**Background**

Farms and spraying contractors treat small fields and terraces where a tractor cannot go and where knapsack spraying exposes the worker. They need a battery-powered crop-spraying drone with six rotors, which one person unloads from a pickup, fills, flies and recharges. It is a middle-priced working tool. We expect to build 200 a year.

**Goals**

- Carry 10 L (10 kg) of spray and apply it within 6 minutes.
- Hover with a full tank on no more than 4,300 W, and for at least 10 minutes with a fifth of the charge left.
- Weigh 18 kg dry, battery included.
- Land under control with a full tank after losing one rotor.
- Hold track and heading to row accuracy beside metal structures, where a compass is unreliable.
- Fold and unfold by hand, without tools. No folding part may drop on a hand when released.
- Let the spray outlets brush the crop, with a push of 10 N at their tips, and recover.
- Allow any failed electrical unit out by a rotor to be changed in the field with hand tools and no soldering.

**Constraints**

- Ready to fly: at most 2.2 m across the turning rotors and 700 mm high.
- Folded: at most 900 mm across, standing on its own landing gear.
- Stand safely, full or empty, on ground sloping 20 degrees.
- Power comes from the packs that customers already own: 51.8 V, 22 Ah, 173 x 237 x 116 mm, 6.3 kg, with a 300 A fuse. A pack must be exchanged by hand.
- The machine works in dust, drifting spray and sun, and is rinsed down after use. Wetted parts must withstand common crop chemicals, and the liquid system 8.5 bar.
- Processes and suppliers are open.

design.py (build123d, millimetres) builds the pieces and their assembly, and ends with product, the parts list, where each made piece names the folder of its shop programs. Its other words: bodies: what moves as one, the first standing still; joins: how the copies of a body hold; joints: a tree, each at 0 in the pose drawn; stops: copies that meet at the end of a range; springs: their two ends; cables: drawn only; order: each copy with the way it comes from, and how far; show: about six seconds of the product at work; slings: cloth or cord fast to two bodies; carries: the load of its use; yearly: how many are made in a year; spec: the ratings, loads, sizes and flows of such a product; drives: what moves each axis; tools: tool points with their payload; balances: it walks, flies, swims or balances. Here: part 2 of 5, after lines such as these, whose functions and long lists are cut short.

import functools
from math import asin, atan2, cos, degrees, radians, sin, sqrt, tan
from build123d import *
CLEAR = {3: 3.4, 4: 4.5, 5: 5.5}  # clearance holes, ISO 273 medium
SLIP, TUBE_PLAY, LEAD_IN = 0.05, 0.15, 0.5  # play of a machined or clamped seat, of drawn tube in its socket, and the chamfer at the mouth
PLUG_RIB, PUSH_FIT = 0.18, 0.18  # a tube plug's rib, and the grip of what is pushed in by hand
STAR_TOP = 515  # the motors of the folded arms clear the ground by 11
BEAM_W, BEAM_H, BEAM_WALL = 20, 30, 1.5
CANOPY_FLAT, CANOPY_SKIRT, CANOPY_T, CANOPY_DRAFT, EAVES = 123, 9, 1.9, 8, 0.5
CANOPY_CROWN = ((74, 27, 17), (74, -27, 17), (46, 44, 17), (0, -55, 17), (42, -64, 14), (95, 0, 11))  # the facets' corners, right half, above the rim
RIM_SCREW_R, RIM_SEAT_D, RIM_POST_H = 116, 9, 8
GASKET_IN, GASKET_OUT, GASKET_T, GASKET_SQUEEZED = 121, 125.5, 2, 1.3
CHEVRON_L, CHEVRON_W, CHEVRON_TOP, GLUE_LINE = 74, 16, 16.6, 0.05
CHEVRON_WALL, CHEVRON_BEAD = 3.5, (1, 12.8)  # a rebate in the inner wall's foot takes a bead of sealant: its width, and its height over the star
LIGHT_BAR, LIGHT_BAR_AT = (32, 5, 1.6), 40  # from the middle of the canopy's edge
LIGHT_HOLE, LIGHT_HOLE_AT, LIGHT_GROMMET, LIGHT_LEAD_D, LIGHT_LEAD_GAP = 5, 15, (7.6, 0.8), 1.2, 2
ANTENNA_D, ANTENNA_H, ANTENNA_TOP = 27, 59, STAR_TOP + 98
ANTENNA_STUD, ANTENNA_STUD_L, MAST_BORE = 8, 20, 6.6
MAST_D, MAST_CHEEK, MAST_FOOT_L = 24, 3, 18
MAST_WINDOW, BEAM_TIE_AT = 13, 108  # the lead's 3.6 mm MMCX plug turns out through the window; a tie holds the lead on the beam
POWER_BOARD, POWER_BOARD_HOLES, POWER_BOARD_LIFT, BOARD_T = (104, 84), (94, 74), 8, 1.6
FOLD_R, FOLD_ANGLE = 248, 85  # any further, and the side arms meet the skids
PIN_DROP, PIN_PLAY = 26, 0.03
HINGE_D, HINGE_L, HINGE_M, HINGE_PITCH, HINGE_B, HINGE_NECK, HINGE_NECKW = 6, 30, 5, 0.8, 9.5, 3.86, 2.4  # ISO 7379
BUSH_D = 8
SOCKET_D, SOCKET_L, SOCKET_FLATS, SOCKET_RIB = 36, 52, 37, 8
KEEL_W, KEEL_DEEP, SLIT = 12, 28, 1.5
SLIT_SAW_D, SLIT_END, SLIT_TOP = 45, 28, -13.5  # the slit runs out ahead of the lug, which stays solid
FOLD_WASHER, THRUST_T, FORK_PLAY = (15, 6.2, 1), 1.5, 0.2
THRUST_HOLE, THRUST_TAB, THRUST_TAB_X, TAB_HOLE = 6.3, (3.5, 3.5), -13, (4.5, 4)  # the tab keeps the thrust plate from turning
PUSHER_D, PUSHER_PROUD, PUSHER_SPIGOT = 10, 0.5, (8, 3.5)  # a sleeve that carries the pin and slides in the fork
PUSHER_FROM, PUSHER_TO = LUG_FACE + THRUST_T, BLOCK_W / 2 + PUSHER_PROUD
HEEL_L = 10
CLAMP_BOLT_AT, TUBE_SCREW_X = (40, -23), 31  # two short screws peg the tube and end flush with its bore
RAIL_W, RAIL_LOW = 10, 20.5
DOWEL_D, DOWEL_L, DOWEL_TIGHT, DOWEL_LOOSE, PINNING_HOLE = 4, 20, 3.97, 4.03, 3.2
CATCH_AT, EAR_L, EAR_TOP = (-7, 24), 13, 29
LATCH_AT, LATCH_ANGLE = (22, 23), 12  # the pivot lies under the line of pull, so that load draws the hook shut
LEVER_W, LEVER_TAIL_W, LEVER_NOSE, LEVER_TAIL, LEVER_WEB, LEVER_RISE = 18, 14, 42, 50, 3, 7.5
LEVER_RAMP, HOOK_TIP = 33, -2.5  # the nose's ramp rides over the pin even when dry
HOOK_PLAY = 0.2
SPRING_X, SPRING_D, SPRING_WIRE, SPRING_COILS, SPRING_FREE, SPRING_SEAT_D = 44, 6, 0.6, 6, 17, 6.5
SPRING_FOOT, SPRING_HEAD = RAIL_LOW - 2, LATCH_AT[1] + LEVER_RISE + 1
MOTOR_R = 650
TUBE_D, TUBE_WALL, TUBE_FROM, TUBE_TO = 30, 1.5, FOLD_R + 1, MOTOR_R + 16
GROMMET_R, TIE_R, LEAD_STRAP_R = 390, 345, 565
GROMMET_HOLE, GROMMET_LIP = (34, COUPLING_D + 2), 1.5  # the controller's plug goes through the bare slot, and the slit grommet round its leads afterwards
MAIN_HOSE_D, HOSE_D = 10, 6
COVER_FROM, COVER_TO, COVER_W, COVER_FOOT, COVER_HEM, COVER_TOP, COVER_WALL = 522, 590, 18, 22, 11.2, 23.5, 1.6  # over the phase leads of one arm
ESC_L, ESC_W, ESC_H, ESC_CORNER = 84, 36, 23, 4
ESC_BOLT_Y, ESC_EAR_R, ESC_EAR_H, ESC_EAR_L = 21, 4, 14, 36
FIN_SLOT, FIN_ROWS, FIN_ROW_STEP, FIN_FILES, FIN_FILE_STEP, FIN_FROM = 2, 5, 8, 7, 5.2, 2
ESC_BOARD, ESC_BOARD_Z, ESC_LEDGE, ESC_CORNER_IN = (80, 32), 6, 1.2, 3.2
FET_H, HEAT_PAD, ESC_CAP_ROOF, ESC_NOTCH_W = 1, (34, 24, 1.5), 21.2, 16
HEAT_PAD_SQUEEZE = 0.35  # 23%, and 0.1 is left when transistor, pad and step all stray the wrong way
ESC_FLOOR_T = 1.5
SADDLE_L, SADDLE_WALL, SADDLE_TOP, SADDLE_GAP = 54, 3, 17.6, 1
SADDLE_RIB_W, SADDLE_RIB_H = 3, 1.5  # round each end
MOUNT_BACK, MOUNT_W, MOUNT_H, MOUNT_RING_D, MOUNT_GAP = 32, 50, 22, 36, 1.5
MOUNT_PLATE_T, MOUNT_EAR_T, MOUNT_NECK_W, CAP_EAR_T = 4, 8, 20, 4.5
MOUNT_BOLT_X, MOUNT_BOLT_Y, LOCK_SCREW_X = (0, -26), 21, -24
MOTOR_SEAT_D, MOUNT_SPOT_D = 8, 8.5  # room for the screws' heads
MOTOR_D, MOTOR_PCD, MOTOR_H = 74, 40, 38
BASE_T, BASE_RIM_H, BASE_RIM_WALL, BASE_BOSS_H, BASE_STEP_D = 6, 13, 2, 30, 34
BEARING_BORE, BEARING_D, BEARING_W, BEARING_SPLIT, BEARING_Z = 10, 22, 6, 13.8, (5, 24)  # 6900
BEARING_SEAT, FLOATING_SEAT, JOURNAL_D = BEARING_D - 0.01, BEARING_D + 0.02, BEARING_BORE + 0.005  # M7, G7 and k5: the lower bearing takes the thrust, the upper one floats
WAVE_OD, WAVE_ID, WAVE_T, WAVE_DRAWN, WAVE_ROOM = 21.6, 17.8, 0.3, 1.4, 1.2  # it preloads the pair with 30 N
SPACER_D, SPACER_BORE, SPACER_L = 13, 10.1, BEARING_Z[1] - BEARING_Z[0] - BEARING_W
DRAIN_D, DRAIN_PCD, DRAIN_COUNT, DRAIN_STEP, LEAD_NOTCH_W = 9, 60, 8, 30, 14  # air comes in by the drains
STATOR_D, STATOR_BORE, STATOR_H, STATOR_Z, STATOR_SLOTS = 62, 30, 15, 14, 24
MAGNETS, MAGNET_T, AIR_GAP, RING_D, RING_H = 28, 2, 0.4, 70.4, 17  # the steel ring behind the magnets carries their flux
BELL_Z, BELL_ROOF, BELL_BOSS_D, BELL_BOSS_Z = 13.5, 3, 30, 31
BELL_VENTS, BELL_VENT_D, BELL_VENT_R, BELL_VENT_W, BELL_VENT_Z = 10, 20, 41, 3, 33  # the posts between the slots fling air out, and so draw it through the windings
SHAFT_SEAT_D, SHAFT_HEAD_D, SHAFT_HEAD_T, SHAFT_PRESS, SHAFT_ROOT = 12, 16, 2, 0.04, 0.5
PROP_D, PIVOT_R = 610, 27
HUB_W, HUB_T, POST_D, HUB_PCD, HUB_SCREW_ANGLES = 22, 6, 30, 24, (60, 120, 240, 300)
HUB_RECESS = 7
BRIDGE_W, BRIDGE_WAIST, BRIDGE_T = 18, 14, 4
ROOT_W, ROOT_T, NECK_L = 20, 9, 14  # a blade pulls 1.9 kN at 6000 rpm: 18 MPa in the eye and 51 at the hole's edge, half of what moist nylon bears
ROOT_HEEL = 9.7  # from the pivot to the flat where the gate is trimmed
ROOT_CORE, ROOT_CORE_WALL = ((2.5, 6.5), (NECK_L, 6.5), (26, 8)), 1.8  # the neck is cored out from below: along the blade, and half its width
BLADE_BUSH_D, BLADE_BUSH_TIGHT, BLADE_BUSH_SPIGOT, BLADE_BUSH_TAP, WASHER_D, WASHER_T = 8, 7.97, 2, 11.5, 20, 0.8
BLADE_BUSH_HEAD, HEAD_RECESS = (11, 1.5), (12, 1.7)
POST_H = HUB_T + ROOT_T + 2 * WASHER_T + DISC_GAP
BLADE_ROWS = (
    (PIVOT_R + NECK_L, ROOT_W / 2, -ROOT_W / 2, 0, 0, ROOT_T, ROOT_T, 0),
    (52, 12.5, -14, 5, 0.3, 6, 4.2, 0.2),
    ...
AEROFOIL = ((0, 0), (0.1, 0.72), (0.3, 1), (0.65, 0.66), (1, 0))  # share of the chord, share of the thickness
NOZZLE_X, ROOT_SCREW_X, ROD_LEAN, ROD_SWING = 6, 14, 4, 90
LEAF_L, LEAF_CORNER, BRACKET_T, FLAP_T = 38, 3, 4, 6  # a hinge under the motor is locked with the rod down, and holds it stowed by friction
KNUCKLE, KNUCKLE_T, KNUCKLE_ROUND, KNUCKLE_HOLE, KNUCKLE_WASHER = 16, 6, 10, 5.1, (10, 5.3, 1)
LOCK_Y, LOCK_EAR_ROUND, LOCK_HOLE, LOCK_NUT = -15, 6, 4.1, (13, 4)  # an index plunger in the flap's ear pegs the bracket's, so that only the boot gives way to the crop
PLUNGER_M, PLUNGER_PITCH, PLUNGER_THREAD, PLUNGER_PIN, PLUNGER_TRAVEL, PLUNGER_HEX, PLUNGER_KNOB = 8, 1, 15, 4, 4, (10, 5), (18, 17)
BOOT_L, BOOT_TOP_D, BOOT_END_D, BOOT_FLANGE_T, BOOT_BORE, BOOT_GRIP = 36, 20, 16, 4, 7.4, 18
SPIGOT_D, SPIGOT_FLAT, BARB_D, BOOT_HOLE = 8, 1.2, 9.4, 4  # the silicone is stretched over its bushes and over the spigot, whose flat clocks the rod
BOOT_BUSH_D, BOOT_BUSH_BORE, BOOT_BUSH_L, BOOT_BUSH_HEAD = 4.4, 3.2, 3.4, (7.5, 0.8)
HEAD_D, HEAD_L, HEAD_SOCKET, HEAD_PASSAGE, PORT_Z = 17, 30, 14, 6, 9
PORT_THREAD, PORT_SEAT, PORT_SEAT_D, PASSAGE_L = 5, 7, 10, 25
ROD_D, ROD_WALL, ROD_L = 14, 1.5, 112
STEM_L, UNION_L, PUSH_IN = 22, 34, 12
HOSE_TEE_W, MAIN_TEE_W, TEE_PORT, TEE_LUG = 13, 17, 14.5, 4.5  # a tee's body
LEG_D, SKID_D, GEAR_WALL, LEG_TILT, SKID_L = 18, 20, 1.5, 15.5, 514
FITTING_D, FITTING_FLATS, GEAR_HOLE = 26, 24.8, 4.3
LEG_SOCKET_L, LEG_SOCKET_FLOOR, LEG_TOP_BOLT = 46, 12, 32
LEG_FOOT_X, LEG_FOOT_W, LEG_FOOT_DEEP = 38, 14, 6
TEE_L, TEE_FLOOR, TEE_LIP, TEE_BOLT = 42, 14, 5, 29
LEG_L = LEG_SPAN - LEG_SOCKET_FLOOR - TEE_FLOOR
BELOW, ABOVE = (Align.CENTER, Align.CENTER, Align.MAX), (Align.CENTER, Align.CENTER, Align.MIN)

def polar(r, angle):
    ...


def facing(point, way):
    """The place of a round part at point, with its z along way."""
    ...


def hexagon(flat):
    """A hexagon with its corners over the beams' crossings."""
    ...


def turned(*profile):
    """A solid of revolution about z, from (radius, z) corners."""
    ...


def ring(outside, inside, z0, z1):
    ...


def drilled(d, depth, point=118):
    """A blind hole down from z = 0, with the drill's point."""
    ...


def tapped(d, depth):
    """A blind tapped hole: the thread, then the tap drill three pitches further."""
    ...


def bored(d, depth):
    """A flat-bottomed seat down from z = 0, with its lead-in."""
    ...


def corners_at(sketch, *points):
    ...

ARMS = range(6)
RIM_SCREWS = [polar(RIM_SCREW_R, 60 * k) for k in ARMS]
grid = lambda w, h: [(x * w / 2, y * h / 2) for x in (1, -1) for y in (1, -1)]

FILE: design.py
# ---- Canopy, from the top of the star


@functools.cache
def canopy_gem(inset):
    """The gem-cut solid, every face set in by inset."""
    rim = [(*polar(CANOPY_FLAT / cos(radians(30)), 30 + 60 * k), CANOPY_SKIRT) for k in ARMS]
    crown = {(side * x, y, CANOPY_SKIRT + z) for x, y, z in CANOPY_CROWN for side in (1, -1)}
    facets = [Plane(f) for f in ConvexPolyhedron(rim + sorted(crown), mode=Mode.PRIVATE).faces() if f.normal_at().Z > 0]
    foot = CANOPY_FLAT + CANOPY_SKIRT * tan(radians(CANOPY_DRAFT)) - inset / cos(radians(CANOPY_DRAFT))
    with BuildPart() as gem:
        extrude(hexagon(foot), amount=40, taper=CANOPY_DRAFT)
        for facet in facets:
            split(bisect_by=facet.offset(-inset), keep=Keep.BOTTOM)
    return gem.part


def canopy_body(inset=0.0):
    """The gem with the sunk seats of its screws."""
    with BuildPart() as body:
        add(canopy_gem(inset))
        with Locations(*[(x, y, RIM_POST_H + CANOPY_T - inset) for x, y in RIM_SCREWS]):
            Cone(RIM_SEAT_D / 2 + 0.3 * inset, RIM_SEAT_D / 2 + 0.3 * inset + 10, 10, align=ABOVE, mode=Mode.SUBTRACT)
    return body.part


def under_chevron(side, along):
    """A place on the canopy's slope, in the middle of the chevron's groove."""
    x, y, z = CANOPY_CROWN[2]
    slope = atan2(z, CANOPY_FLAT - x * cos(radians(60)) - y * sin(radians(60)))
    return Rot(0, 0, -30 * side) * Pos(-side * along, CANOPY_FLAT, CANOPY_SKIRT) * Rot(-degrees(slope), 0, 0) * Pos(0, -CHEVRON_W / 2 / cos(slope), 0)


LIGHT_PORT = under_chevron(1, LIGHT_HOLE_AT)


def make_canopy():
    with BuildPart() as canopy:
        add(canopy_body())
        extrude(hexagon(CANOPY_FLAT + CANOPY_SKIRT - EAVES), amount=40, taper=45, mode=Mode.INTERSECT)  # the sheet rounds off over the tool's edge
        add(canopy_body(CANOPY_T), mode=Mode.SUBTRACT)
        split(bisect_by=Plane.XY.offset(GASKET_SQUEEZED))
        with Locations(*RIM_SCREWS):
            Hole(CLEAR[3] / 2)
        with Locations(LIGHT_PORT):
            Cylinder(LIGHT_HOLE / 2, 4 * CANOPY_T, mode=Mode.SUBTRACT)
    return canopy.part


def make_canopy_gasket():
    with BuildPart() as gasket:
        with BuildSketch() as band:
            add(hexagon(GASKET_OUT))
            add(hexagon(GASKET_IN), mode=Mode.SUBTRACT)
            fillet(band.vertices(), 4)
        extrude(amount=GASKET_T)
    return gasket.part


def chevron_band(outside, inside, length):
    """A V along the canopy's two far edges, between two distances from the centre."""
    corner = lambda flat: (0, flat / cos(radians(30)))
    end = lambda flat: Vector(*polar(flat, 60)) + Vector(*polar(length - CANOPY_FLAT * tan(radians(30)), -30))
    a, b = end(inside), end(outside)
    with BuildSketch() as band:
        Polygon(corner(inside), (a.X, a.Y), (b.X, b.Y), corner(outside), (-b.X, b.Y), (-a.X, a.Y), align=None)
    return band.sketch


def make_chevron():
    """The lens of the status light; the light bars lie in its groove, whose walls are bonded to the canopy's facets all round."""
    with BuildPart() as lens:
        with BuildSketch(Plane.XY.offset(CHEVRON_TOP)):
            add(chevron_band(CANOPY_FLAT, CANOPY_FLAT - CHEVRON_W, CHEVRON_L))
        extrude(amount=CANOPY_SKIRT + 0.3 - CHEVRON_TOP)
        chamfer(lens.faces().sort_by(Axis.Z)[-1].edges(), 1)
        for wider, high in ((0, CHEVRON_TOP - 1.6), CHEVRON_BEAD):
            extrude(chevron_band(CANOPY_FLAT - CHEVRON_WALL, CANOPY_FLAT - CHEVRON_W + CHEVRON_WALL - wider, CHEVRON_L - 11), amount=high, mode=Mode.SUBTRACT)
        add(canopy_gem(-GLUE_LINE), mode=Mode.SUBTRACT)
        with PolarLocations(RIM_SCREW_R, 2, start_angle=60, angular_range=120):  # room for the two rim screws beside it
            Box(RIM_SEAT_D + 2, RIM_SEAT_D - 1, CHEVRON_TOP, align=ABOVE, mode=Mode.SUBTRACT)
            Box(CHEVRON_W, RIM_SEAT_D - 1, CHEVRON_BEAD[1], align=(Align.MAX, Align.CENTER, Align.MIN), mode=Mode.SUBTRACT)
    return lens.part


def make_light_grommet():
    """Its skin closes round the light bars' two leads."""
    (flange, t), r = LIGHT_GROMMET, LIGHT_HOLE / 2
    with BuildPart() as grommet:
        add(turned((r - 0.5, t), (flange / 2, t), (flange / 2, 0), (r, 0), (r, -CANOPY_T), (flange / 2, -CANOPY_T), (r, -CANOPY_T - 2 * t), (0, -CANOPY_T - 2 * t), (0, -1), (r - 0.5, -1)))
        with GridLocations(0, LIGHT_LEAD_GAP, 1, 2):
            Hole(LIGHT_LEAD_D / 2)
    return grommet.part


def make_light_bar():
    with BuildPart() as bar:
        Box(*LIGHT_BAR[:2], LIGHT_BAR[2] / 2, align=ABOVE)
        with GridLocations(8, 0, 4, 1):
            Box(3.5, 2.8, LIGHT_BAR[2], align=ABOVE)
    return bar.part


def antenna_mast(beam_top):
    """Straddles a beam; the origin lies on the beam's axis. The coaxial lead runs down the bore and out of the window."""
    top = ANTENNA_TOP - ANTENNA_H - beam_top + BEAM_H / 2
    with BuildPart() as mast:
        with BuildSketch(Plane.XZ) as foot:
            with Locations((0, 6)):
                Rectangle(MAST_FOOT_L, BEAM_H - 2)
            fillet(foot.vertices().group_by(Axis.Y)[0], 5)
        extrude(amount=BEAM_W / 2 + MAST_CHEEK, both=True)
        with Locations((0, 0, BEAM_H / 2)):
            Cylinder(MAST_D / 2, top - BEAM_H / 2, align=ABOVE)
        Box(2 * MAST_D, BEAM_W + 0.2, BEAM_H, mode=Mode.SUBTRACT)
        with Locations((0, 0, BEAM_H / 2 + 5)):
            Cylinder(MAST_BORE / 2, top, align=ABOVE, mode=Mode.SUBTRACT)
        with BuildSketch(Plane.XZ):
            with Locations((0, BEAM_H / 2 + 5.5 + MAST_WINDOW / 2)):
                SlotOverall(MAST_WINDOW, 6, rotation=90)
        extrude(amount=-MAST_D, mode=Mode.SUBTRACT)
        with Locations(Plane.XZ):
            Hole(CLEAR[4] / 2)
    return mast.part


def make_short_mast():
    return antenna_mast(STAR_TOP)


def make_tall_mast():
    return antenna_mast(STAR_TOP - BEAM_H)


def make_antenna():
    r = ANTENNA_D / 2
    with BuildPart() as antenna:
        add(turned((0, -ANTENNA_STUD_L), (ANTENNA_STUD / 2, -ANTENNA_STUD_L), (ANTENNA_STUD / 2, 0), (r, 0), (r, 6), (r - 0.4, 6.5), (r - 0.9, ANTENNA_H), (0, ANTENNA_H)))
        fillet(antenna.faces().sort_by(Axis.Z)[-1].edges(), 2)
    return antenna.part


# ---- Arm fold, from the block's face


def socket_section():
    """The extruded section: a ring with a rib for a screw at each side, the latch's rail above and the hinge's keel below."""
    top, bottom = LATCH_AT[1] + LEVER_RISE + 0.5, PIN_DROP + HEEL_L
    with BuildSketch() as section:
        Circle(SOCKET_D / 2)
        Rectangle(SOCKET_FLATS, SOCKET_RIB)
        Rectangle(RAIL_W, top, align=(Align.CENTER, Align.MIN))
        Rectangle(KEEL_W, bottom, align=(Align.CENTER, Align.MAX))
        Circle(TUBE_D / 2 - 0.3, mode=Mode.SUBTRACT)
    return section.sketch


def heel(along):
    """A point of the flat that meets the block's underside when the arm is folded."""
    reach, a = PIN_DROP - BEAM_H / 2, radians(FOLD_ANGLE)
    return -reach * sin(a) - along * cos(a), reach * cos(a) - along * sin(a) - PIN_DROP


def make_arm_socket():
    (px, pz), drop = LATCH_AT, tan(radians(LATCH_ANGLE))
    crest, step, neck = (px + LEVER_RISE * tan(radians(LATCH_ANGLE / 2)), pz + LEVER_RISE), SPRING_X - 8, -SOCKET_D / 2 - 0.5
    toe = heel(HEEL_L)
    with BuildPart() as socket:
        with BuildSketch(Plane.XZ) as side:
            Polygon((0, neck), (-4, neck), heel(1), toe, (5, toe[1]), (16, -KEEL_DEEP), (SOCKET_L, -KEEL_DEEP), (SOCKET_L, RAIL_LOW), (step, RAIL_LOW), (step, crest[1] - (step - crest[0]) * drop), crest, (0, crest[1]), align=None)
            fillet(corners_at(side, crest), LEVER_RISE)
            fillet(corners_at(side, (step, RAIL_LOW)), 4.2)
            fillet(corners_at(side, (16, -KEEL_DEEP), (5, toe[1])), 6)
        extrude(amount=SOCKET_D, both=True)
        with BuildSketch(Plane.YZ):
            add(socket_section())
        extrude(amount=SOCKET_L, both=True, mode=Mode.INTERSECT)
        with Locations(facing((SOCKET_L, 0, 0), (1, 0, 0))):
            add(bored(TUBE_D + SLIP, SOCKET_L), mode=Mode.SUBTRACT)
        for x, z, d in ((0, -PIN_DROP, BUSH_D), (*LATCH_AT, DOWEL_TIGHT), (*CLAMP_BOLT_AT, CLEAR[4]), (TUBE_SCREW_X, 0, 3)):
            with Locations(facing((x, 0, z), (0, 1, 0))):
                Hole(d / 2)
        with BuildSketch(Plane.XZ):
            with Locations((SLIT_END + SOCKET_L / 2, SLIT_TOP - SLIT_SAW_D / 2)):
                SlotCenterToCenter(SOCKET_L, SLIT_SAW_D)
        extrude(amount=SLIT / 2, both=True, mode=Mode.SUBTRACT)
        with Locations((SPRING_X, 0, SPRING_FOOT)):
            Cylinder(SPRING_SEAT_D / 2, 5, align=ABOVE, mode=Mode.SUBTRACT)
    return socket.part


def make_thrust_plate():
    """About the hinge pin; y points up, to the tab that stands in the block."""
    r, (w, high), x, shoulder = FOLD_WASHER[0] / 2, THRUST_TAB, THRUST_TAB_X, PIN_DROP - BEAM_H / 2 - 0.5
    with BuildPart() as plate:
        with BuildSketch() as outline:
            Circle(r)
            Polygon((0, 0), (0, r), (x + w / 2 + 2, shoulder), (x + w / 2, shoulder), (x + w / 2, shoulder + 0.5 + high), (x - w / 2, shoulder + 0.5 + high), (x - w / 2, shoulder - 2), polar(r, 220), align=None)
            fillet(outline.vertices().group_by(Axis.Y)[-1] + corners_at(outline, (x + w / 2, shoulder)), 0.8)
            Circle(THRUST_HOLE / 2, mode=Mode.SUBTRACT)
        extrude(amount=THRUST_T)
    return plate.part


PUSHER_L = PUSHER_TO - PUSHER_FROM
PUSHER_PROFILE = (
    ((HINGE_D + PIN_PLAY) / 2, PUSHER_L + PUSHER_SPIGOT[1]), (PUSHER_SPIGOT[0] / 2, PUSHER_L + PUSHER_SPIGOT[1]), (PUSHER_SPIGOT[0] / 2, PUSHER_L), (PUSHER_D / 2, PUSHER_L),
    (PUSHER_D / 2, 0.3), (PUSHER_D / 2 - 0.3, 0), ((HINGE_D + PIN_PLAY) / 2, 0),
)


def make_hinge_sleeve():
    """It takes the disc springs' force through the fork's cheek to the thrust plate, and its spigot centres them."""
    return turned(*PUSHER_PROFILE)


def make_latch_lever():
    """A channel over the rail, about its pivot. The ramp at its nose rides over the catch pin, and the hook drops behind it."""
    cx, cz = CATCH_AT[0] - LATCH_AT[0], CATCH_AT[1] - LATCH_AT[1]
    r, top = DOWEL_D / 2 + HOOK_PLAY, LEVER_RISE + LEVER_WEB
    roof, toe = cz + r + 0.1, cx - r - 1.5
    with BuildPart() as lever:
        with BuildSketch(Plane.XZ) as side:
            Polygon((-LEVER_NOSE, top), (-LEVER_NOSE, HOOK_TIP + (toe + LEVER_NOSE) * tan(radians(LEVER_RAMP))), (toe, HOOK_TIP), (cx - r, HOOK_TIP), (cx - r, roof), (cx + 4, roof), (cx + 12, -4.5), (4, -4.5), (14, 3), (30, 5), (LEVER_TAIL - 8, LEVER_RISE), (LEVER_TAIL, LEVER_RISE), (LEVER_TAIL, top), align=None)
            fillet(corners_at(side, (cx - r, roof)), 2.1)
            fillet(corners_at(side, (cx + 4, roof), (cx + 12, -4.5), (4, -4.5), (14, 3)), 4.2)
            fillet(corners_at(side, (-LEVER_NOSE, top)), 2)
        extrude(amount=LEVER_W / 2, both=True)
        with BuildSketch(Plane.XY.offset(top)) as plan:
            half = [(-LEVER_NOSE, LEVER_W / 2), (16, LEVER_W / 2), (26, LEVER_TAIL_W / 2), (LEVER_TAIL, LEVER_TAIL_W / 2)]
            Polygon(*half, *[(x, -y) for x, y in reversed(half)], align=None)
            fillet(plan.vertices().filter_by_position(Axis.X, 0, LEVER_TAIL + 1), 5)
        extrude(amount=20, dir=(0, 0, -1), mode=Mode.INTERSECT)
        with Locations((0, 0, LEVER_RISE)):
            Box(3 * LEVER_TAIL, RAIL_W + 0.4, 20, align=BELOW, mode=Mode.SUBTRACT)
        with Locations((SPRING_X - LATCH_AT[0], 0, SPRING_HEAD - LATCH_AT[1])):
            Cylinder(SPRING_SEAT_D / 2, 2, align=BELOW, mode=Mode.SUBTRACT)
        with Locations(Plane.XZ):
            Hole(DOWEL_LOOSE / 2)
    return lever.part


def make_latch_spring():
    return ring(SPRING_D, SPRING_D - 2 * SPRING_WIRE, 0, SPRING_HEAD - SPRING_FOOT)


# ---- Arm


def make_arm_tube():
    """Roll-wrapped carbon, from its inner end."""
    with BuildPart() as tube:
        with BuildSketch(Plane.YZ):
            Circle(TUBE_D / 2)
            Circle(TUBE_D / 2 - TUBE_WALL, mode=Mode.SUBTRACT)
        extrude(amount=TUBE_TO - TUBE_FROM)
        with Locations(facing((FOLD_R + TUBE_SCREW_X - TUBE_FROM, 0, 0), (0, 1, 0))):
            Hole(PINNING_HOLE / 2)
        with BuildSketch():
            with Locations((GROMMET_R - TUBE_FROM, 0)):
                SlotOverall(*GROMMET_HOLE)
        extrude(amount=TUBE_D, mode=Mode.SUBTRACT)
        with Locations((MOTOR_R + LOCK_SCREW_X - TUBE_FROM, 0, 0)):
            Cylinder(PINNING_HOLE / 2, TUBE_D, align=BELOW, mode=Mode.SUBTRACT)
    return tube.part


def make_arm_grommet():
    """As it lies on the tube's curve, with its slit drawn shut"""
    r, (length, width), lips = TUBE_D / 2, GROMMET_HOLE, 2 * GROMMET_LIP
    with BuildPart() as grommet:
        with BuildSketch(Plane.YZ):
            Circle(r + 1.2)
            Circle(r - TUBE_WALL - 1, mode=Mode.SUBTRACT)
        extrude(amount=length, both=True)
        with BuildSketch():
            SlotOverall(length + lips, width + lips)
            SlotOverall(length - lips, width - lips, mode=Mode.SUBTRACT)
        extrude(amount=TUBE_D, mode=Mode.INTERSECT)
        with BuildPart(mode=Mode.SUBTRACT):
            with BuildSketch(Plane.YZ):
                Circle(r)
                Circle(r - TUBE_WALL, mode=Mode.SUBTRACT)
            extrude(amount=length, both=True)
            with BuildSketch():
                SlotOverall(length, width)
            extrude(amount=TUBE_D, mode=Mode.SUBTRACT)
    return grommet.part


def tube_tie(tube_d, bundle_d, bundle_z, w, t, head):
    """A band drawn round a tube and what lies along it."""

    def outline(grow):
        big, small, way = tube_d / 2 + grow, bundle_d / 2 + grow, 1 if bundle_z > 0 else -1
        a = asin((big - small) / abs(bundle_z))
        with BuildSketch() as shape:
            Circle(big)
            with Locations((0, bundle_z)):
                Circle(small)
            Polygon(*[(x * way * r * cos(a), z + way * r * sin(a)) for x, r, z in ((1, big, 0), (1, small, bundle_z), (-1, small, bundle_z), (-1, big, 0))], align=None)
        return shape.sketch

    with BuildPart() as tie:
        with BuildSketch(Plane.YZ):
            add(outline(t))
            add(outline(0), mode=Mode.SUBTRACT)
        extrude(amount=w / 2, both=True)
        with Locations((0, tube_d / 2 + head[1] / 2 + t / 2, 0)):
            Box(*head)
    return tie.part


HOSE_Z, CABLE_TIE, LEAD_STRAP = -(TUBE_D + HOSE_D) / 2, (3.6, 1.2, (6, 3.5, 6)), (16, 1.5, (8, 28, 3))


def make_hose_tie():
    return tube_tie(TUBE_D, HOSE_D, HOSE_Z, *CABLE_TIE)


def make_tee_tie():
    return tube_tie(LEG_D, HOSE_TEE_W - 0.5, (LEG_D + HOSE_TEE_W) / 2, *CABLE_TIE)


def make_lead_tie():
    return tube_tie(LEG_D, 5.6, LEG_D / 2 + 2.2, *CABLE_TIE)


def cover_section(grow=0.0):
    """The ridge that the cover makes on the tube."""
    foot = sqrt((TUBE_D / 2) ** 2 - (COVER_FOOT / 2) ** 2)
    with BuildSketch() as ridge:
        Polygon((COVER_FOOT / 2 + grow, foot), (COVER_W / 2 + grow, COVER_TOP + grow), (-COVER_W / 2 - grow, COVER_TOP + grow), (-COVER_FOOT / 2 - grow, foot), align=None)
        fillet(ridge.vertices().group_by(Axis.Y)[-1], 2 + grow)
    return ridge.sketch


def make_lead_cover():
    """A channel that stands on the tube, from its inner end. It comes off with its strap, to reach the phase connectors."""
    with BuildPart() as cover:
        with BuildSketch(Plane.YZ):
            add(cover_section())
            add(cover_section(-COVER_WALL), mode=Mode.SUBTRACT)
            Circle(TUBE_D / 2, mode=Mode.SUBTRACT)
            split(bisect_by=Plane.ZX.offset(COVER_HEM))
        extrude(amount=COVER_TO - COVER_FROM)
    return cover.part


def make_lead_strap():
    """Drawn round the tube and the cover, with its riveted buckle on top."""
    w, t, _ = LEAD_STRAP
    with BuildPart() as strap:
        with BuildSketch(Plane.YZ):
            for grow, mode in ((t, Mode.ADD), (0, Mode.SUBTRACT)):
                add(cover_section(grow), mode=mode)
                Circle(TUBE_D / 2 + grow, mode=mode)
        extrude(amount=w / 2, both=True)
        with Locations((0, 0, COVER_TOP + t)):
            Box(*LEAD_STRAP[2], align=ABOVE)
            with Locations((0, -COVER_W / 2, 0)):
                Cylinder(2.5, LEAD_STRAP[2][2] + 1, align=ABOVE)
    return strap.part


# ---- Speed controller, from its floor


def esc_outline(ears=True):
    with BuildSketch() as outline:
        RectangleRounded(ESC_L, ESC_W, ESC_CORNER)
        if ears:
            tip = ESC_BOLT_Y + ESC_EAR_R + 0.5
            Polygon((ESC_EAR_L / 2, ESC_W / 2), (0, tip), (-ESC_EAR_L / 2, ESC_W / 2), (-ESC_EAR_L / 2, -ESC_W / 2), (0, -tip), (ESC_EAR_L / 2, -ESC_W / 2), align=None)
            fillet(corners_at(outline, (0, tip), (0, -tip), *grid(ESC_EAR_L, ESC_W)), 5.2)
    return outline.sketch


FET_X = (ESC_BOARD[0] / 2 - ESC_LEDGE) / 2
ESC_LEDGE_Z = ESC_BOARD_Z + BOARD_T
ESC_FET_ROOF = ESC_LEDGE_Z + FET_H + HEAT_PAD[2] - HEAT_PAD_SQUEEZE
FIN_CROSS_SLOTS = [FIN_FROM + n * FIN_ROW_STEP for n in range(FIN_ROWS)]
FIN_LONG_SLOTS = [(n - (FIN_FILES - 2) / 2) * FIN_FILE_STEP for n in range(FIN_FILES - 1)]
ESC_ROOMS = (  # middle, length, width and roof: round the board, over the transistors, over the capacitors
    (0, ESC_BOARD[0] + 0.4, ESC_BOARD[1] + 0.4, ESC_LEDGE_Z),
    (0, 4 * FET_X, ESC_BOARD[1] - 2 * ESC_LEDGE, ESC_FET_ROOF),
    (-FET_X - 0.5, 2 * FET_X - 1, ESC_BOARD[1] - 2 * ESC_LEDGE, ESC_CAP_ROOF),
)


def esc_room(x, length, width):
    with BuildSketch() as room:
        with Locations((x, 0)):
            RectangleRounded(length, width, ESC_CORNER_IN)
    return room.sketch


def make_controller_case():
    """Pin fins stand over the transistors; the capacitors stand in the plain half."""
    with BuildPart() as case:
        extrude(esc_outline(), amount=ESC_EAR_H)
        extrude(esc_outline(ears=False), amount=ESC_H)
        with BuildSketch(Plane.XY.offset(ESC_H)):
            with Locations(*[(x, 0) for x in FIN_CROSS_SLOTS]):
                Rectangle(FIN_SLOT, 2 * ESC_W)
            with Locations(*[(FIN_FROM, y) for y in FIN_LONG_SLOTS]):
                Rectangle(ESC_L, FIN_SLOT, align=(Align.MIN, Align.CENTER))
            Rectangle(2 * ESC_L, ESC_W, mode=Mode.INTERSECT)
        extrude(amount=ESC_EAR_H - ESC_H, mode=Mode.SUBTRACT)
        for *plan, roof in ESC_ROOMS:
            extrude(esc_room(*plan), amount=roof, mode=Mode.SUBTRACT)
        Box(2 * ESC_L, ESC_NOTCH_W, ESC_BOARD_Z, align=ABOVE, mode=Mode.SUBTRACT)
        with Locations((0, ESC_BOLT_Y), (0, -ESC_BOLT_Y)):
            Hole(CLEAR[3] / 2)
    return case.part


def make_controller_floor():
    with BuildPart() as floor:
        with BuildSketch():
            add(esc_outline())
            with Locations((0, ESC_BOLT_Y), (0, -ESC_BOLT_Y)):
                Circle(CLEAR[3] / 2, mode=Mode.SUBTRACT)
        extrude(amount=ESC_FLOOR_T)
    return floor.part


def make_controller_board():
    with BuildPart() as board:
        with BuildSketch():
            RectangleRounded(*ESC_BOARD, ESC_CORNER_IN)
        extrude(amount=BOARD_T)
    return board.part


def make_heat_pad():
    """As sold. The board is clamped down on its ledge until the potting has set, which squeezes the pad against the roof."""
    with BuildPart() as pad:
        Box(*HEAT_PAD, align=ABOVE)
    return pad.part


def make_controller_saddle():
    """Half a clamp, about the tube's axis; two go round each tube."""
    foot = SADDLE_GAP / 2
    high = SADDLE_TOP - foot
    with BuildPart() as saddle:
        with BuildSketch(Plane.YZ):
            Circle(TUBE_D / 2 + SADDLE_WALL + SADDLE_RIB_H)
        extrude(amount=SADDLE_L, both=True)
        with BuildSketch(Plane.XY.offset(foot)):
            Rectangle(SADDLE_L - 2 * SADDLE_RIB_W, 4 * ESC_BOLT_Y)
        extrude(amount=TUBE_D, taper=-1, mode=Mode.SUBTRACT)
        with BuildSketch(Plane.YZ):
            Circle(TUBE_D / 2 + SADDLE_WALL)
        extrude(amount=SADDLE_L, both=True)
        with BuildSketch(Plane.XY.offset(foot)):
            Rectangle(SADDLE_L, 4 * ESC_BOLT_Y)
        extrude(amount=high, taper=1, mode=Mode.INTERSECT)
        with BuildSketch(Plane.XY.offset(foot)):
            Rectangle(SADDLE_WALL, 2 * ESC_BOLT_Y)
        extrude(amount=high, taper=1)
        with Locations((0, ESC_BOLT_Y, foot), (0, -ESC_BOLT_Y, foot)):
            Cone(ESC_EAR_R + 0.3, ESC_EAR_R, high, align=ABOVE)
            Cone(CLEAR[3] / 2 + 0.2, CLEAR[3] / 2, high, align=ABOVE, mode=Mode.SUBTRACT)
        with Locations(Plane.YZ):
            Cylinder(TUBE_D / 2, 2 * SADDLE_L, mode=Mode.SUBTRACT)
    return saddle.part


# ---- Motor mount, about the tube's axis under the motor

MOTOR_SCREWS = [polar(MOTOR_PCD / 2, 45 + 90 * n) for n in range(4)]
MOUNT_SCREWS = [(x, side * MOUNT_BOLT_Y) for x in MOUNT_BOLT_X for side in (1, -1)]
MOTOR_SEAT_Z, MOUNT_SPOT_Z = MOUNT_H - MOUNT_PLATE_T + 0.5, MOUNT_GAP / 2 + CAP_EAR_T - 0.2
CAP_TAPS = [(LOCK_SCREW_X, 0), (NOZZLE_X - ROOT_SCREW_X, 0), (NOZZLE_X + ROOT_SCREW_X, 0)]

def mount_section(ear, plate):
    """The extruded section of a half clamp: ring, ears, a neck up to the seat, and the motor's plate if it has one."""
    with BuildSketch() as section:
        Circle(MOUNT_RING_D / 2)
        Rectangle(MOUNT_W, MOUNT_GAP + 2 * ear)
        Rectangle(MOUNT_NECK_W, 2 * MOUNT_H)
        if plate:
            with Locations((0, MOUNT_H - plate / 2)):
                Rectangle(MOUNT_W, plate)
        Circle(TUBE_D / 2, mode=Mode.SUBTRACT)
        split(bisect_by=Plane.ZX.offset(MOUNT_GAP / 2))
        fillet([v for v in section.vertices() if abs(v.X) > MOUNT_NECK_W / 2 - 0.1 and v.Y > MOUNT_GAP], 1)
    return section.sketch


def half_clamp(section):
    """A length of the section, rounded off under the motor."""
    with BuildPart() as clamp:
        with BuildSketch():
            Circle(MOUNT_W / 2)
            Rectangle(MOUNT_BACK, MOUNT_W, align=(Align.MAX, Align.CENTER))
        extrude(amount=MOUNT_H)
        with BuildSketch(Plane.YZ):
            add(section)
        extrude(amount=MOUNT_BACK, both=True, mode=Mode.INTERSECT)
    return clamp.part


def make_motor_saddle():
    with BuildPart() as saddle:
        add(half_clamp(mount_section(MOUNT_EAR_T, MOUNT_PLATE_T)))
        with Locations(*MOTOR_SCREWS):
            Hole(CLEAR[4] / 2)
            Cylinder(MOTOR_SEAT_D / 2, MOTOR_SEAT_Z, align=ABOVE, mode=Mode.SUBTRACT)
        with Locations(*MOUNT_SCREWS):
            Cylinder(2, MOUNT_EAR_T + MOUNT_GAP, align=ABOVE, mode=Mode.SUBTRACT)
    return saddle.part


def make_motor_cap():
    """Drawn with its pad up; it is fitted pad down."""
    with BuildPart() as cap:
        add(half_clamp(mount_section(CAP_EAR_T, 0)))
        with Locations(*MOUNT_SCREWS):
            Hole(CLEAR[4] / 2)
            with Locations((0, 0, MOUNT_SPOT_Z)):
                Cylinder(MOUNT_SPOT_D / 2, MOUNT_H, align=ABOVE, mode=Mode.SUBTRACT)
        with Locations(*CAP_TAPS):
            Hole(1.5)
    return cap.part


# ---- Motor, from its seat

BASE_PROFILE = (
    (BEARING_D / 2 + LEAD_IN, 0), (MOTOR_D / 2 - 2, 0), (MOTOR_D / 2, 2), (MOTOR_D / 2, BASE_RIM_H), (MOTOR_D / 2 - BASE_RIM_WALL, BASE_RIM_H), (MOTOR_D / 2 - BASE_RIM_WALL, BASE_T),
    (BASE_STEP_D / 2, BASE_T), (BASE_STEP_D / 2, STATOR_Z), (STATOR_BORE / 2 - 0.02, STATOR_Z), (STATOR_BORE / 2 - 0.02, BASE_BOSS_H - LEAD_IN), (STATOR_BORE / 2 - LEAD_IN, BASE_BOSS_H),
    (BEARING_D / 2 + LEAD_IN, BASE_BOSS_H), (FLOATING_SEAT / 2, BASE_BOSS_H - LEAD_IN), (FLOATING_SEAT / 2, BEARING_Z[1] - WAVE_ROOM),
    (BEARING_D / 2 - 1.5, BEARING_Z[1] - WAVE_ROOM), (BEARING_D / 2 - 1.5, BEARING_Z[0] + BEARING_W), (BEARING_SEAT / 2, BEARING_Z[0] + BEARING_W), (BEARING_SEAT / 2, LEAD_IN),
)
DRAINS = [polar(DRAIN_PCD / 2, DRAIN_STEP * (n - (DRAIN_COUNT - 1) / 2)) for n in range(DRAIN_COUNT)]


def make_motor_base():
    with BuildPart() as base:
        add(turned(*BASE_PROFILE))
        with Locations(*MOTOR_SCREWS):
            Hole(2)
        with Locations(*DRAINS):
            Hole(DRAIN_D / 2)
        with Locations((-MOTOR_D / 2, 0, BASE_T)):  # the phase leads come in here
            Box(12, LEAD_NOTCH_W, BASE_RIM_H, align=ABOVE, mode=Mode.SUBTRACT)
    return base.part


def make_stator():
    """Laminations with a coil on each tooth."""
    with BuildPart() as stator:
        with BuildSketch():
            Circle(STATOR_D / 2)
            Circle(STATOR_D / 2 - 1.2, mode=Mode.SUBTRACT)
            with PolarLocations(STATOR_D / 2, STATOR_SLOTS, start_angle=180 / STATOR_SLOTS):
                Rectangle(4, 1.6, mode=Mode.SUBTRACT)
            with PolarLocations(STATOR_D / 2 - 7, STATOR_SLOTS):
                Rectangle(12.5, 2.6)
            Circle(STATOR_BORE / 2 + 4)
            Circle(STATOR_BORE / 2, mode=Mode.SUBTRACT)
        extrude(amount=STATOR_H)
        with BuildPart(mode=Mode.PRIVATE) as coil:
            with BuildSketch(Plane.YZ.offset(STATOR_BORE / 2 + 5.5)):
                with Locations((0, STATOR_H / 2)):
                    SlotOverall(STATOR_H + 6, 5, rotation=90)
            extrude(amount=9)
        with PolarLocations(0, STATOR_SLOTS):
            add(coil.part)
    return stator.part


def make_magnet_ring():
    inside = STATOR_D / 2 + AIR_GAP
    with BuildPart() as rotor:
        with BuildSketch():
            Circle(RING_D / 2)
            Circle(inside + MAGNET_T, mode=Mode.SUBTRACT)
            with PolarLocations(inside + MAGNET_T / 2 + 0.1, MAGNETS):
                Rectangle(MAGNET_T + 0.2, 5.6)
        extrude(amount=RING_H)
    return rotor.part


RING_Z = BELL_Z
BELL_PROFILE = (
    (SHAFT_SEAT_D / 2, BELL_BOSS_Z), (BELL_BOSS_D / 2, BELL_BOSS_Z), (BELL_BOSS_D / 2, MOTOR_H - BELL_ROOF), (RING_D / 2 - 1.5, MOTOR_H - BELL_ROOF), (RING_D / 2 - 1.5, RING_Z + RING_H), (RING_D / 2 + 0.02, RING_Z + RING_H),
    (RING_D / 2 + 0.02, BELL_Z + LEAD_IN), (RING_D / 2 + LEAD_IN, BELL_Z), (MOTOR_D / 2 - 0.3, BELL_Z), (MOTOR_D / 2 - 0.3, MOTOR_H - 7), (MOTOR_D / 2, MOTOR_H - 6), (MOTOR_D / 2, MOTOR_H - 1.2), (MOTOR_D / 2 - 1.2, MOTOR_H), (SHAFT_SEAT_D / 2 + SHAFT_ROOT + 0.1, MOTOR_H), (SHAFT_SEAT_D / 2, MOTOR_H - SHAFT_ROOT - 0.1),
)
HUB_SCREWS = [polar(HUB_PCD / 2, a) for a in HUB_SCREW_ANGLES]


def make_motor_bell():
    with BuildPart() as bell:
        add(turned(*BELL_PROFILE))
        with Locations(*HUB_SCREWS):
            Hole(1.5)
        with Locations((0, 0, BELL_VENT_Z)):
            with PolarLocations(BELL_VENT_R, BELL_VENTS):
                Cylinder(BELL_VENT_D / 2, BELL_VENT_W, mode=Mode.SUBTRACT)
    return bell.part


SHAFT_END, SHAFT_TAP = BEARING_Z[0] + 0.4, 11
SHAFT_PROFILE = (
    (0, SHAFT_END), (JOURNAL_D / 2 - 0.5, SHAFT_END), (JOURNAL_D / 2, SHAFT_END + 0.5), (JOURNAL_D / 2, BASE_BOSS_H), ((SHAFT_SEAT_D + SHAFT_PRESS) / 2 - 0.3, BASE_BOSS_H), ((SHAFT_SEAT_D + SHAFT_PRESS) / 2, BASE_BOSS_H + 0.6),
    ((SHAFT_SEAT_D + SHAFT_PRESS) / 2, MOTOR_H - SHAFT_ROOT), ((SHAFT_SEAT_D + SHAFT_PRESS) / 2 + SHAFT_ROOT, MOTOR_H), (SHAFT_HEAD_D / 2, MOTOR_H), (SHAFT_HEAD_D / 2, MOTOR_H + SHAFT_HEAD_T), (0, MOTOR_H + SHAFT_HEAD_T),
)


def make_motor_shaft():
    """Its head takes the thrust and centres the propeller's hub."""
    with BuildPart() as shaft:
        add(turned(*SHAFT_PROFILE))
        with Locations(facing((0, 0, SHAFT_END), (0, 0, -1))):
            add(tapped(4, SHAFT_TAP), mode=Mode.SUBTRACT)
    return shaft.part


def make_bearing_spacer():
    """Between the inner rings: the retainer's screw clamps through it, and not through the balls."""
    return ring(SPACER_D, SPACER_BORE, 0, SPACER_L)


# ---- Propeller, from the top of the bell

PIVOTS = [(PIVOT_R, 0), (-PIVOT_R, 0)]


def make_propeller_hub():
    with BuildPart() as hub:
        with BuildSketch() as plan:
            SlotCenterToCenter(2 * PIVOT_R, HUB_W)
            Circle(POST_D / 2)
            fillet(plan.vertices().filter_by_position(Axis.X, -POST_D / 2, POST_D / 2), 5.2)
        extrude(amount=HUB_T)
        Cylinder(POST_D / 2, POST_H, align=ABOVE)
        with Locations(facing((0, 0, 0), (0, 0, -1))):
            add(bored(SHAFT_HEAD_D + SLIP, HUB_RECESS), mode=Mode.SUBTRACT)
        with Locations(*HUB_SCREWS):
            Hole(CLEAR[3] / 2)
        with Locations(*PIVOTS):
            Hole(BLADE_BUSH_TIGHT / 2)
            Cylinder(HEAD_RECESS[0] / 2, HEAD_RECESS[1], align=ABOVE, mode=Mode.SUBTRACT)
    return hub.part


def make_propeller_bridge():
    waist = ((BRIDGE_W - BRIDGE_WAIST) / 2, PIVOT_R - 6)
    radius = (waist[0] ** 2 + waist[1] ** 2) / (2 * waist[0])
    with BuildPart() as bridge:
        with BuildSketch():
            SlotCenterToCenter(2 * PIVOT_R, BRIDGE_W)
            with Locations((0, radius + BRIDGE_WAIST / 2), (0, -radius - BRIDGE_WAIST / 2)):
                Circle(radius, mode=Mode.SUBTRACT)
            with Locations(*PIVOTS):
                Circle(CLEAR[4] / 2, mode=Mode.SUBTRACT)
        extrude(amount=BRIDGE_T)
        with Locations(*PIVOTS):
            Cylinder((BLADE_BUSH_D + SLIP) / 2, BLADE_BUSH_SPIGOT, align=ABOVE, mode=Mode.SUBTRACT)
    return bridge.part


BLADE_BUSH_SEAT, BLADE_BUSH_TOP = HEAD_RECESS[1] - HUB_T, POST_H - HUB_T + BLADE_BUSH_SPIGOT
BLADE_BUSH_PROFILE = (
    (0, BLADE_BUSH_TOP), (BLADE_BUSH_D / 2 - 0.3, BLADE_BUSH_TOP), (BLADE_BUSH_D / 2, BLADE_BUSH_TOP - 0.3), (BLADE_BUSH_D / 2, BLADE_BUSH_SEAT),
    (BLADE_BUSH_HEAD[0] / 2, BLADE_BUSH_SEAT), (BLADE_BUSH_HEAD[0] / 2, BLADE_BUSH_SEAT - BLADE_BUSH_HEAD[1]), (0, BLADE_BUSH_SEAT - BLADE_BUSH_HEAD[1]),
)


def make_blade_bush():
    """Pressed up through the hub and spigoted in the bridge, it takes the blade's pull in double shear; the screw only keeps the bridge on."""
    with BuildPart() as bush:
        add(turned(*BLADE_BUSH_PROFILE))
        with Locations((0, 0, BLADE_BUSH_TOP)):
            add(tapped(4, BLADE_BUSH_TAP), mode=Mode.SUBTRACT)
    return bush.part


def blade_edges(row):
    """The middle of the leading and of the trailing edge of one row."""
    r, lead, trail, angle, rise = row[:5]
    return [Vector(r - PIVOT_R, y, rise + y * tan(radians(angle))) for y in (lead, trail)]


def blade_skin(row, side):
    """From the leading to the trailing edge: the upper skin (1), the camber line (0) or the lower skin (-1)."""
    thick, edge, camber = row[5:]
    lead, trail = blade_edges(row)
    points = [lead + (trail - lead) * u + Vector(0, 0, camber * 4 * u * (1 - u) + side * (edge + (thick - edge) * full) / 2) for u, full in AEROFOIL]
    return Edge.make_spline(points, parameters=[0, 0.14, 0.33, 0.66, 1])


def blade_section(row):
    skins = [blade_skin(row, 1), blade_skin(row, -1)]
    return Face(Wire([skins[0], Edge.make_line(skins[0] @ 1, skins[1] @ 1), skins[1], Edge.make_line(skins[1] @ 0, skins[0] @ 0)]))


def root_core():
    with BuildPart() as core:
        with BuildSketch() as floor:
            Polygon(*[(x, -y) for x, y in ROOT_CORE], *reversed(ROOT_CORE), align=None)
            Circle(BLADE_BUSH_D / 2 + ROOT_CORE_WALL, mode=Mode.SUBTRACT)
            fillet(floor.vertices(), 0.5)
        extrude(amount=ROOT_T / 2 + 1, dir=(0, 0, -1), taper=-2)
    return core.part


@functools.cache
def make_blade_ccw():
    """24 x 8 inch, about its pivot; it turns anticlockwise, seen from above. Blades are weighed and fitted in matched pairs."""
    with BuildPart() as blade:
        loft([blade_section(row) for row in BLADE_ROWS])
        with BuildSketch():
            Circle(ROOT_W / 2)
            Rectangle(NECK_L, ROOT_W, align=(Align.MIN, Align.CENTER))
            Circle(BLADE_BUSH_D / 2 + 0.1, mode=Mode.SUBTRACT)
            split(bisect_by=Plane.YZ.offset(-ROOT_HEEL))
        extrude(amount=ROOT_T / 2, both=True)
        add(root_core(), mode=Mode.SUBTRACT)
    return blade.part


def make_blade_cw():
    with BuildPart() as blade:
        add(make_blade_ccw())
        mirror(about=Plane.XZ, mode=Mode.REPLACE)
    return blade.part


# ---- Nozzle rod

ROOT_SCREWS = [(ROOT_SCREW_X, 0), (-ROOT_SCREW_X, 0)]
KNUCKLE_FROM = KNUCKLE_WASHER[2] / 2
BOOT_SEAT = Rot(0, ROD_LEAN, 0)  # the flap's underside, as a rod sees it
BOOT_BORE_PROFILE = ((0, 2), (BOOT_BORE / 2 + 1.6, 2), (BOOT_BORE / 2 + 1.2, BOOT_GRIP - BOOT_L), (BOOT_BORE / 2, BOOT_GRIP - BOOT_L), (BOOT_BORE / 2, -BOOT_L), (0, -BOOT_L))


LOCK_EAR_END = LOCK_Y - KNUCKLE / 2


def hinge_leaf(t, hole, lock_hole):
    """About its pivot. The knuckle's end meets the other leaf when the rod is down, and its flank when it is stowed; the ear beside it takes the lock."""
    half, ear = KNUCKLE / 2, (KNUCKLE_FROM, KNUCKLE_FROM + KNUCKLE_T)
    with BuildPart() as leaf:
        with BuildSketch(Plane.XY.offset(half)) as plate:
            RectangleRounded(LEAF_L, KNUCKLE, LEAF_CORNER)
            with Locations((KNUCKLE_FROM, 0)):
                Rectangle(KNUCKLE_T, -LOCK_EAR_END, align=(Align.MIN, Align.MAX))
            fillet(corners_at(plate, *[(x, -half) for x in ear]), 5.2)
            with Locations(*ROOT_SCREWS):
                Circle(hole / 2, mode=Mode.SUBTRACT)
        extrude(amount=t)
        with BuildSketch(Plane.YZ.offset(KNUCKLE_FROM)) as knuckle:
            Polygon((half, -half), (half, half), (LOCK_EAR_END, half), (LOCK_EAR_END, -half), align=None)
            fillet(corners_at(knuckle, (half, -half)), KNUCKLE_ROUND)
            fillet(corners_at(knuckle, (LOCK_EAR_END, -half)), LOCK_EAR_ROUND)
            Circle(KNUCKLE_HOLE / 2, mode=Mode.SUBTRACT)
            with Locations((LOCK_Y, 0)):
                Circle(lock_hole / 2, mode=Mode.SUBTRACT)
        extrude(amount=KNUCKLE_T)
    return leaf.part


def make_rod_bracket():
    return hinge_leaf(BRACKET_T, CLEAR[3], LOCK_HOLE)


def make_rod_flap():
    """Drawn with its plate up; it is fitted plate down, and tapped for the boot's screws and the plunger."""
    return hinge_leaf(FLAP_T, 3, PLUNGER_M)


def spigot_flat(d, high):
    """What a flat on the hose port's side takes off a spigot that stands on z = 0."""
    with BuildPart() as waste:
        with Locations((SPIGOT_FLAT - d / 2, 0, 0)):
            Box(d, 2 * d, high, align=(Align.MAX, Align.CENTER, Align.MIN))
    return waste.part


def boot_core():
    with BuildPart() as core:
        add(turned(*BOOT_BORE_PROFILE))
        with Locations((0, 0, -BOOT_L)):
            add(spigot_flat(BOOT_BORE, BOOT_GRIP), mode=Mode.SUBTRACT)
    return core.part


def make_rod_boot():
    """The silicone root: it lets the rod give way to the crop."""
    with BuildPart() as boot:
        with BuildSketch(Plane(BOOT_SEAT)):
            SlotOverall(2 * ROOT_SCREW_X + 10, BOOT_TOP_D)
            with Locations(*ROOT_SCREWS):
                Circle(BOOT_HOLE / 2, mode=Mode.SUBTRACT)
        extrude(amount=BOOT_FLANGE_T, dir=(0, 0, -1))
        with Locations((0, 0, -2)):
            Cone(BOOT_END_D / 2, BOOT_TOP_D / 2 - 0.4, BOOT_L - 2, align=BELOW)
        add(boot_core(), mode=Mode.SUBTRACT)
    return boot.part


BOOT_BUSH_PROFILE = (
    (BOOT_BUSH_BORE / 2, 0), (BOOT_BUSH_D / 2, 0), (BOOT_BUSH_D / 2, BOOT_BUSH_L), (BOOT_BUSH_HEAD[0] / 2, BOOT_BUSH_L), (BOOT_BUSH_HEAD[0] / 2, BOOT_BUSH_L + BOOT_BUSH_HEAD[1]), (BOOT_BUSH_BORE / 2, BOOT_BUSH_L + BOOT_BUSH_HEAD[1]),
)


def make_boot_bush():
    """Its screw clamps through it, and its head squeezes the boot's flange by 15%."""
    return turned(*BOOT_BUSH_PROFILE)


HEAD_PROFILE = ((0, BOOT_GRIP + 4), (SPIGOT_D / 2 - 0.8, BOOT_GRIP + 4), (BARB_D / 2, BOOT_GRIP + 0.5), (BARB_D / 2, BOOT_GRIP), (SPIGOT_D / 2, BOOT_GRIP), (SPIGOT_D / 2, 0), (HEAD_D / 2, 0), (HEAD_D / 2, -HEAD_L), (0, -HEAD_L))


def make_rod_head():
    """From the boot's end: a barbed spigot above, the hose port at the side, the rod's socket below."""
    with BuildPart() as head:
        add(turned(*HEAD_PROFILE))
        add(spigot_flat(SPIGOT_D, HEAD_PROFILE[0][1]), mode=Mode.SUBTRACT)
        with Locations(facing((0, 0, -HEAD_L), (0, 0, -1))):
            add(bored(ROD_D + TUBE_PLAY, HEAD_SOCKET), mode=Mode.SUBTRACT)
            add(drilled(HEAD_PASSAGE, PASSAGE_L), mode=Mode.SUBTRACT)
        with Locations(facing((0, 0, -PORT_Z), (-1, 0, 0))):
            Cylinder(PORT_THREAD / 2, HEAD_D, align=ABOVE, mode=Mode.SUBTRACT)
            with Locations((0, 0, PORT_SEAT)):
                Cylinder(PORT_SEAT_D / 2, HEAD_D, align=ABOVE, mode=Mode.SUBTRACT)
    return head.part


def make_drop_rod():
    return ring(ROD_D, ROD_D - 2 * ROD_WALL, -ROD_L, 0)


def make_hose_stem():
    with BuildPart() as stem:
        add(turned((1.5, -4), (2.5, -4), (2.5, 0), (HOSE_D / 2, 0), (HOSE_D / 2, STEM_L), (1.5, STEM_L)))
        with BuildSketch():
            RegularPolygon(3.5, 6, major_radius=False)
            Circle(1.5, mode=Mode.SUBTRACT)
        extrude(amount=4)
    return stem.part


def push_in_port(d, length):
    """One arm of a push-in fitting, with its release collar."""
    r = d / 2 + 3.25
    return turned((0, 0), (r - 1.5, 0), (r, 3), (r, length - 3.5), (r - 2, length - 3.5), (r - 2, length - 1.5), (r - 0.5, length - 1.5), (r - 0.5, length), (0, length))


def push_in_bore(d, length):
    return turned((0, 0), (d / 2 - 1, 0), (d / 2 - 1, length - PUSH_IN), (d / 2, length - PUSH_IN), (d / 2, length), (0, length))


def make_hose_union():
    with BuildPart() as union:
        add(push_in_port(HOSE_D, UNION_L / 2))
        add(push_in_bore(HOSE_D, UNION_L / 2), mode=Mode.SUBTRACT)
        mirror(about=Plane.XY)
    return union.part


def hose_tee(w, branch):
    """Its run lies along x, its branch points down."""
    ports = [(facing((0, 0, 0), way), d) for way, d in (((1, 0, 0), HOSE_D), ((-1, 0, 0), HOSE_D), ((0, 0, -1), branch))]
    lug = w / 2 + TEE_LUG
    with BuildPart() as tee:
        Box(w, w, w)
        with BuildSketch(Plane.XZ.offset(w / 2)):  # the mounting lug
            with Locations((0, lug / 2)):
                SlotCenterToCenter(lug, 10, rotation=90)
            with Locations((0, lug)):
                Circle(CLEAR[4] / 2, mode=Mode.SUBTRACT)
        extrude(amount=-3)
        for shape, mode in ((push_in_port, Mode.ADD), (push_in_bore, Mode.SUBTRACT)):
            for place, d in ports:
                add(place * shape(d, w / 2 + TEE_PORT), mode=mode)
        Box(5, 5, 5, mode=Mode.SUBTRACT)
    return tee.part


def make_nozzle_body():
    """From the rod's end: a compression nut that locks it on the rod, the anti-drip valve toward -x, and the bayonet spigot."""
    with BuildPart() as body:
        add(turned((0, 16), (9.5, 16), (10, 15), (10, -14), (12.5, -19), (12.5, -30), (9, -30), (9, -44), (0, -44)))
        with BuildSketch(Plane.XY.offset(5)):
            RegularPolygon(10.5, 6, major_radius=False, rotation=30)
        extrude(amount=9)
        with Locations(facing((0, 0, -8), (-1, 0, 0))):
            Cylinder(9, 24, align=ABOVE)
            with Locations((0, 0, 22)):
                add(turned((0, 0), (12, 0), (12, 14), (9, 17), (7, 21), (0, 21)))
                with PolarLocations(12, 8):
                    Box(2, 2.5, 13, align=ABOVE)
        add(turned((0, 16), (ROD_D / 2 + LEAD_IN, 16), ((ROD_D - PUSH_FIT) / 2, 15), ((ROD_D - PUSH_FIT) / 2, 0), (3, 0), (3, -44), (0, -44)), mode=Mode.SUBTRACT)
    return body.part


def make_nozzle_cap():
    """The winged quick cap with its flat-fan tip; the bayonet sets the fan along the wings, in line with the valve."""
    with BuildPart() as cap:
        add(turned((0, -30), (13, -30), (13, -47), (9, -53), (6, -55), (4, -68), (0, -68)))
        with Locations((0, 0, -40)):
            Box(34, 3, 14)
        add(turned((0, -30), (9, -30), (9, -44), (2.5, -44), (2.5, -64), (0.6, -66), (0.6, -68), (0, -68)), mode=Mode.SUBTRACT)
        with Locations((0, 0, -68)):
            Box(10, 1.2, 3, mode=Mode.SUBTRACT)
    return cap.part


# ---- Landing gear, along the leg


def fitting_section():
    """Round, with a flat for a cross bolt's head and one for its nut."""
    with BuildSketch() as section:
        Circle(FITTING_D / 2)
        Rectangle(FITTING_FLATS, FITTING_D, mode=Mode.INTERSECT)
    return section.sketch


DECK_FACE = Rot(0, LEG_TILT, 0)  # the deck's underside, as a leg sees it


def make_leg_socket():
    reach = (LEG_FOOT_X + 1) * cos(radians(LEG_TILT))
    with BuildPart() as socket:
        with BuildSketch(Plane.XY.offset(-LEG_FOOT_DEEP)) as foot:
            add(fitting_section())
            with Locations((-reach / 2, 0)):
                SlotCenterToCenter(reach + 4, LEG_FOOT_W)
            fillet(foot.vertices().filter_by_position(Axis.X, -FITTING_D / 2, -1), 6.2)
        extrude(amount=24)
        extrude(fitting_section(), amount=-LEG_SOCKET_L)
        with Locations(facing((0, 0, -LEG_SOCKET_L), (0, 0, -1))):
            add(bored(LEG_D + TUBE_PLAY, LEG_SOCKET_L - LEG_SOCKET_FLOOR), mode=Mode.SUBTRACT)
        split(bisect_by=Plane(DECK_FACE), keep=Keep.BOTTOM)
        with Locations(facing((0, 0, -LEG_TOP_BOLT), (1, 0, 0))):
            Hole(GEAR_HOLE / 2)
        with Locations(DECK_FACE, DECK_FACE * Pos(-LEG_FOOT_X, 0, 0)):
            Cylinder(2.5, 20, align=BELOW, mode=Mode.SUBTRACT)
    return socket.part


LEG_HOLES = (LEG_SOCKET_FLOOR - LEG_TOP_BOLT, TEE_BOLT - TEE_FLOOR - LEG_L)


def make_leg():
    with BuildPart() as leg:
        add(ring(LEG_D, LEG_D - 2 * GEAR_WALL, -LEG_L, 0))
        with Locations(*[facing((0, 0, z), (1, 0, 0)) for z in LEG_HOLES]):
            Hole(GEAR_HOLE / 2)
    return leg.part
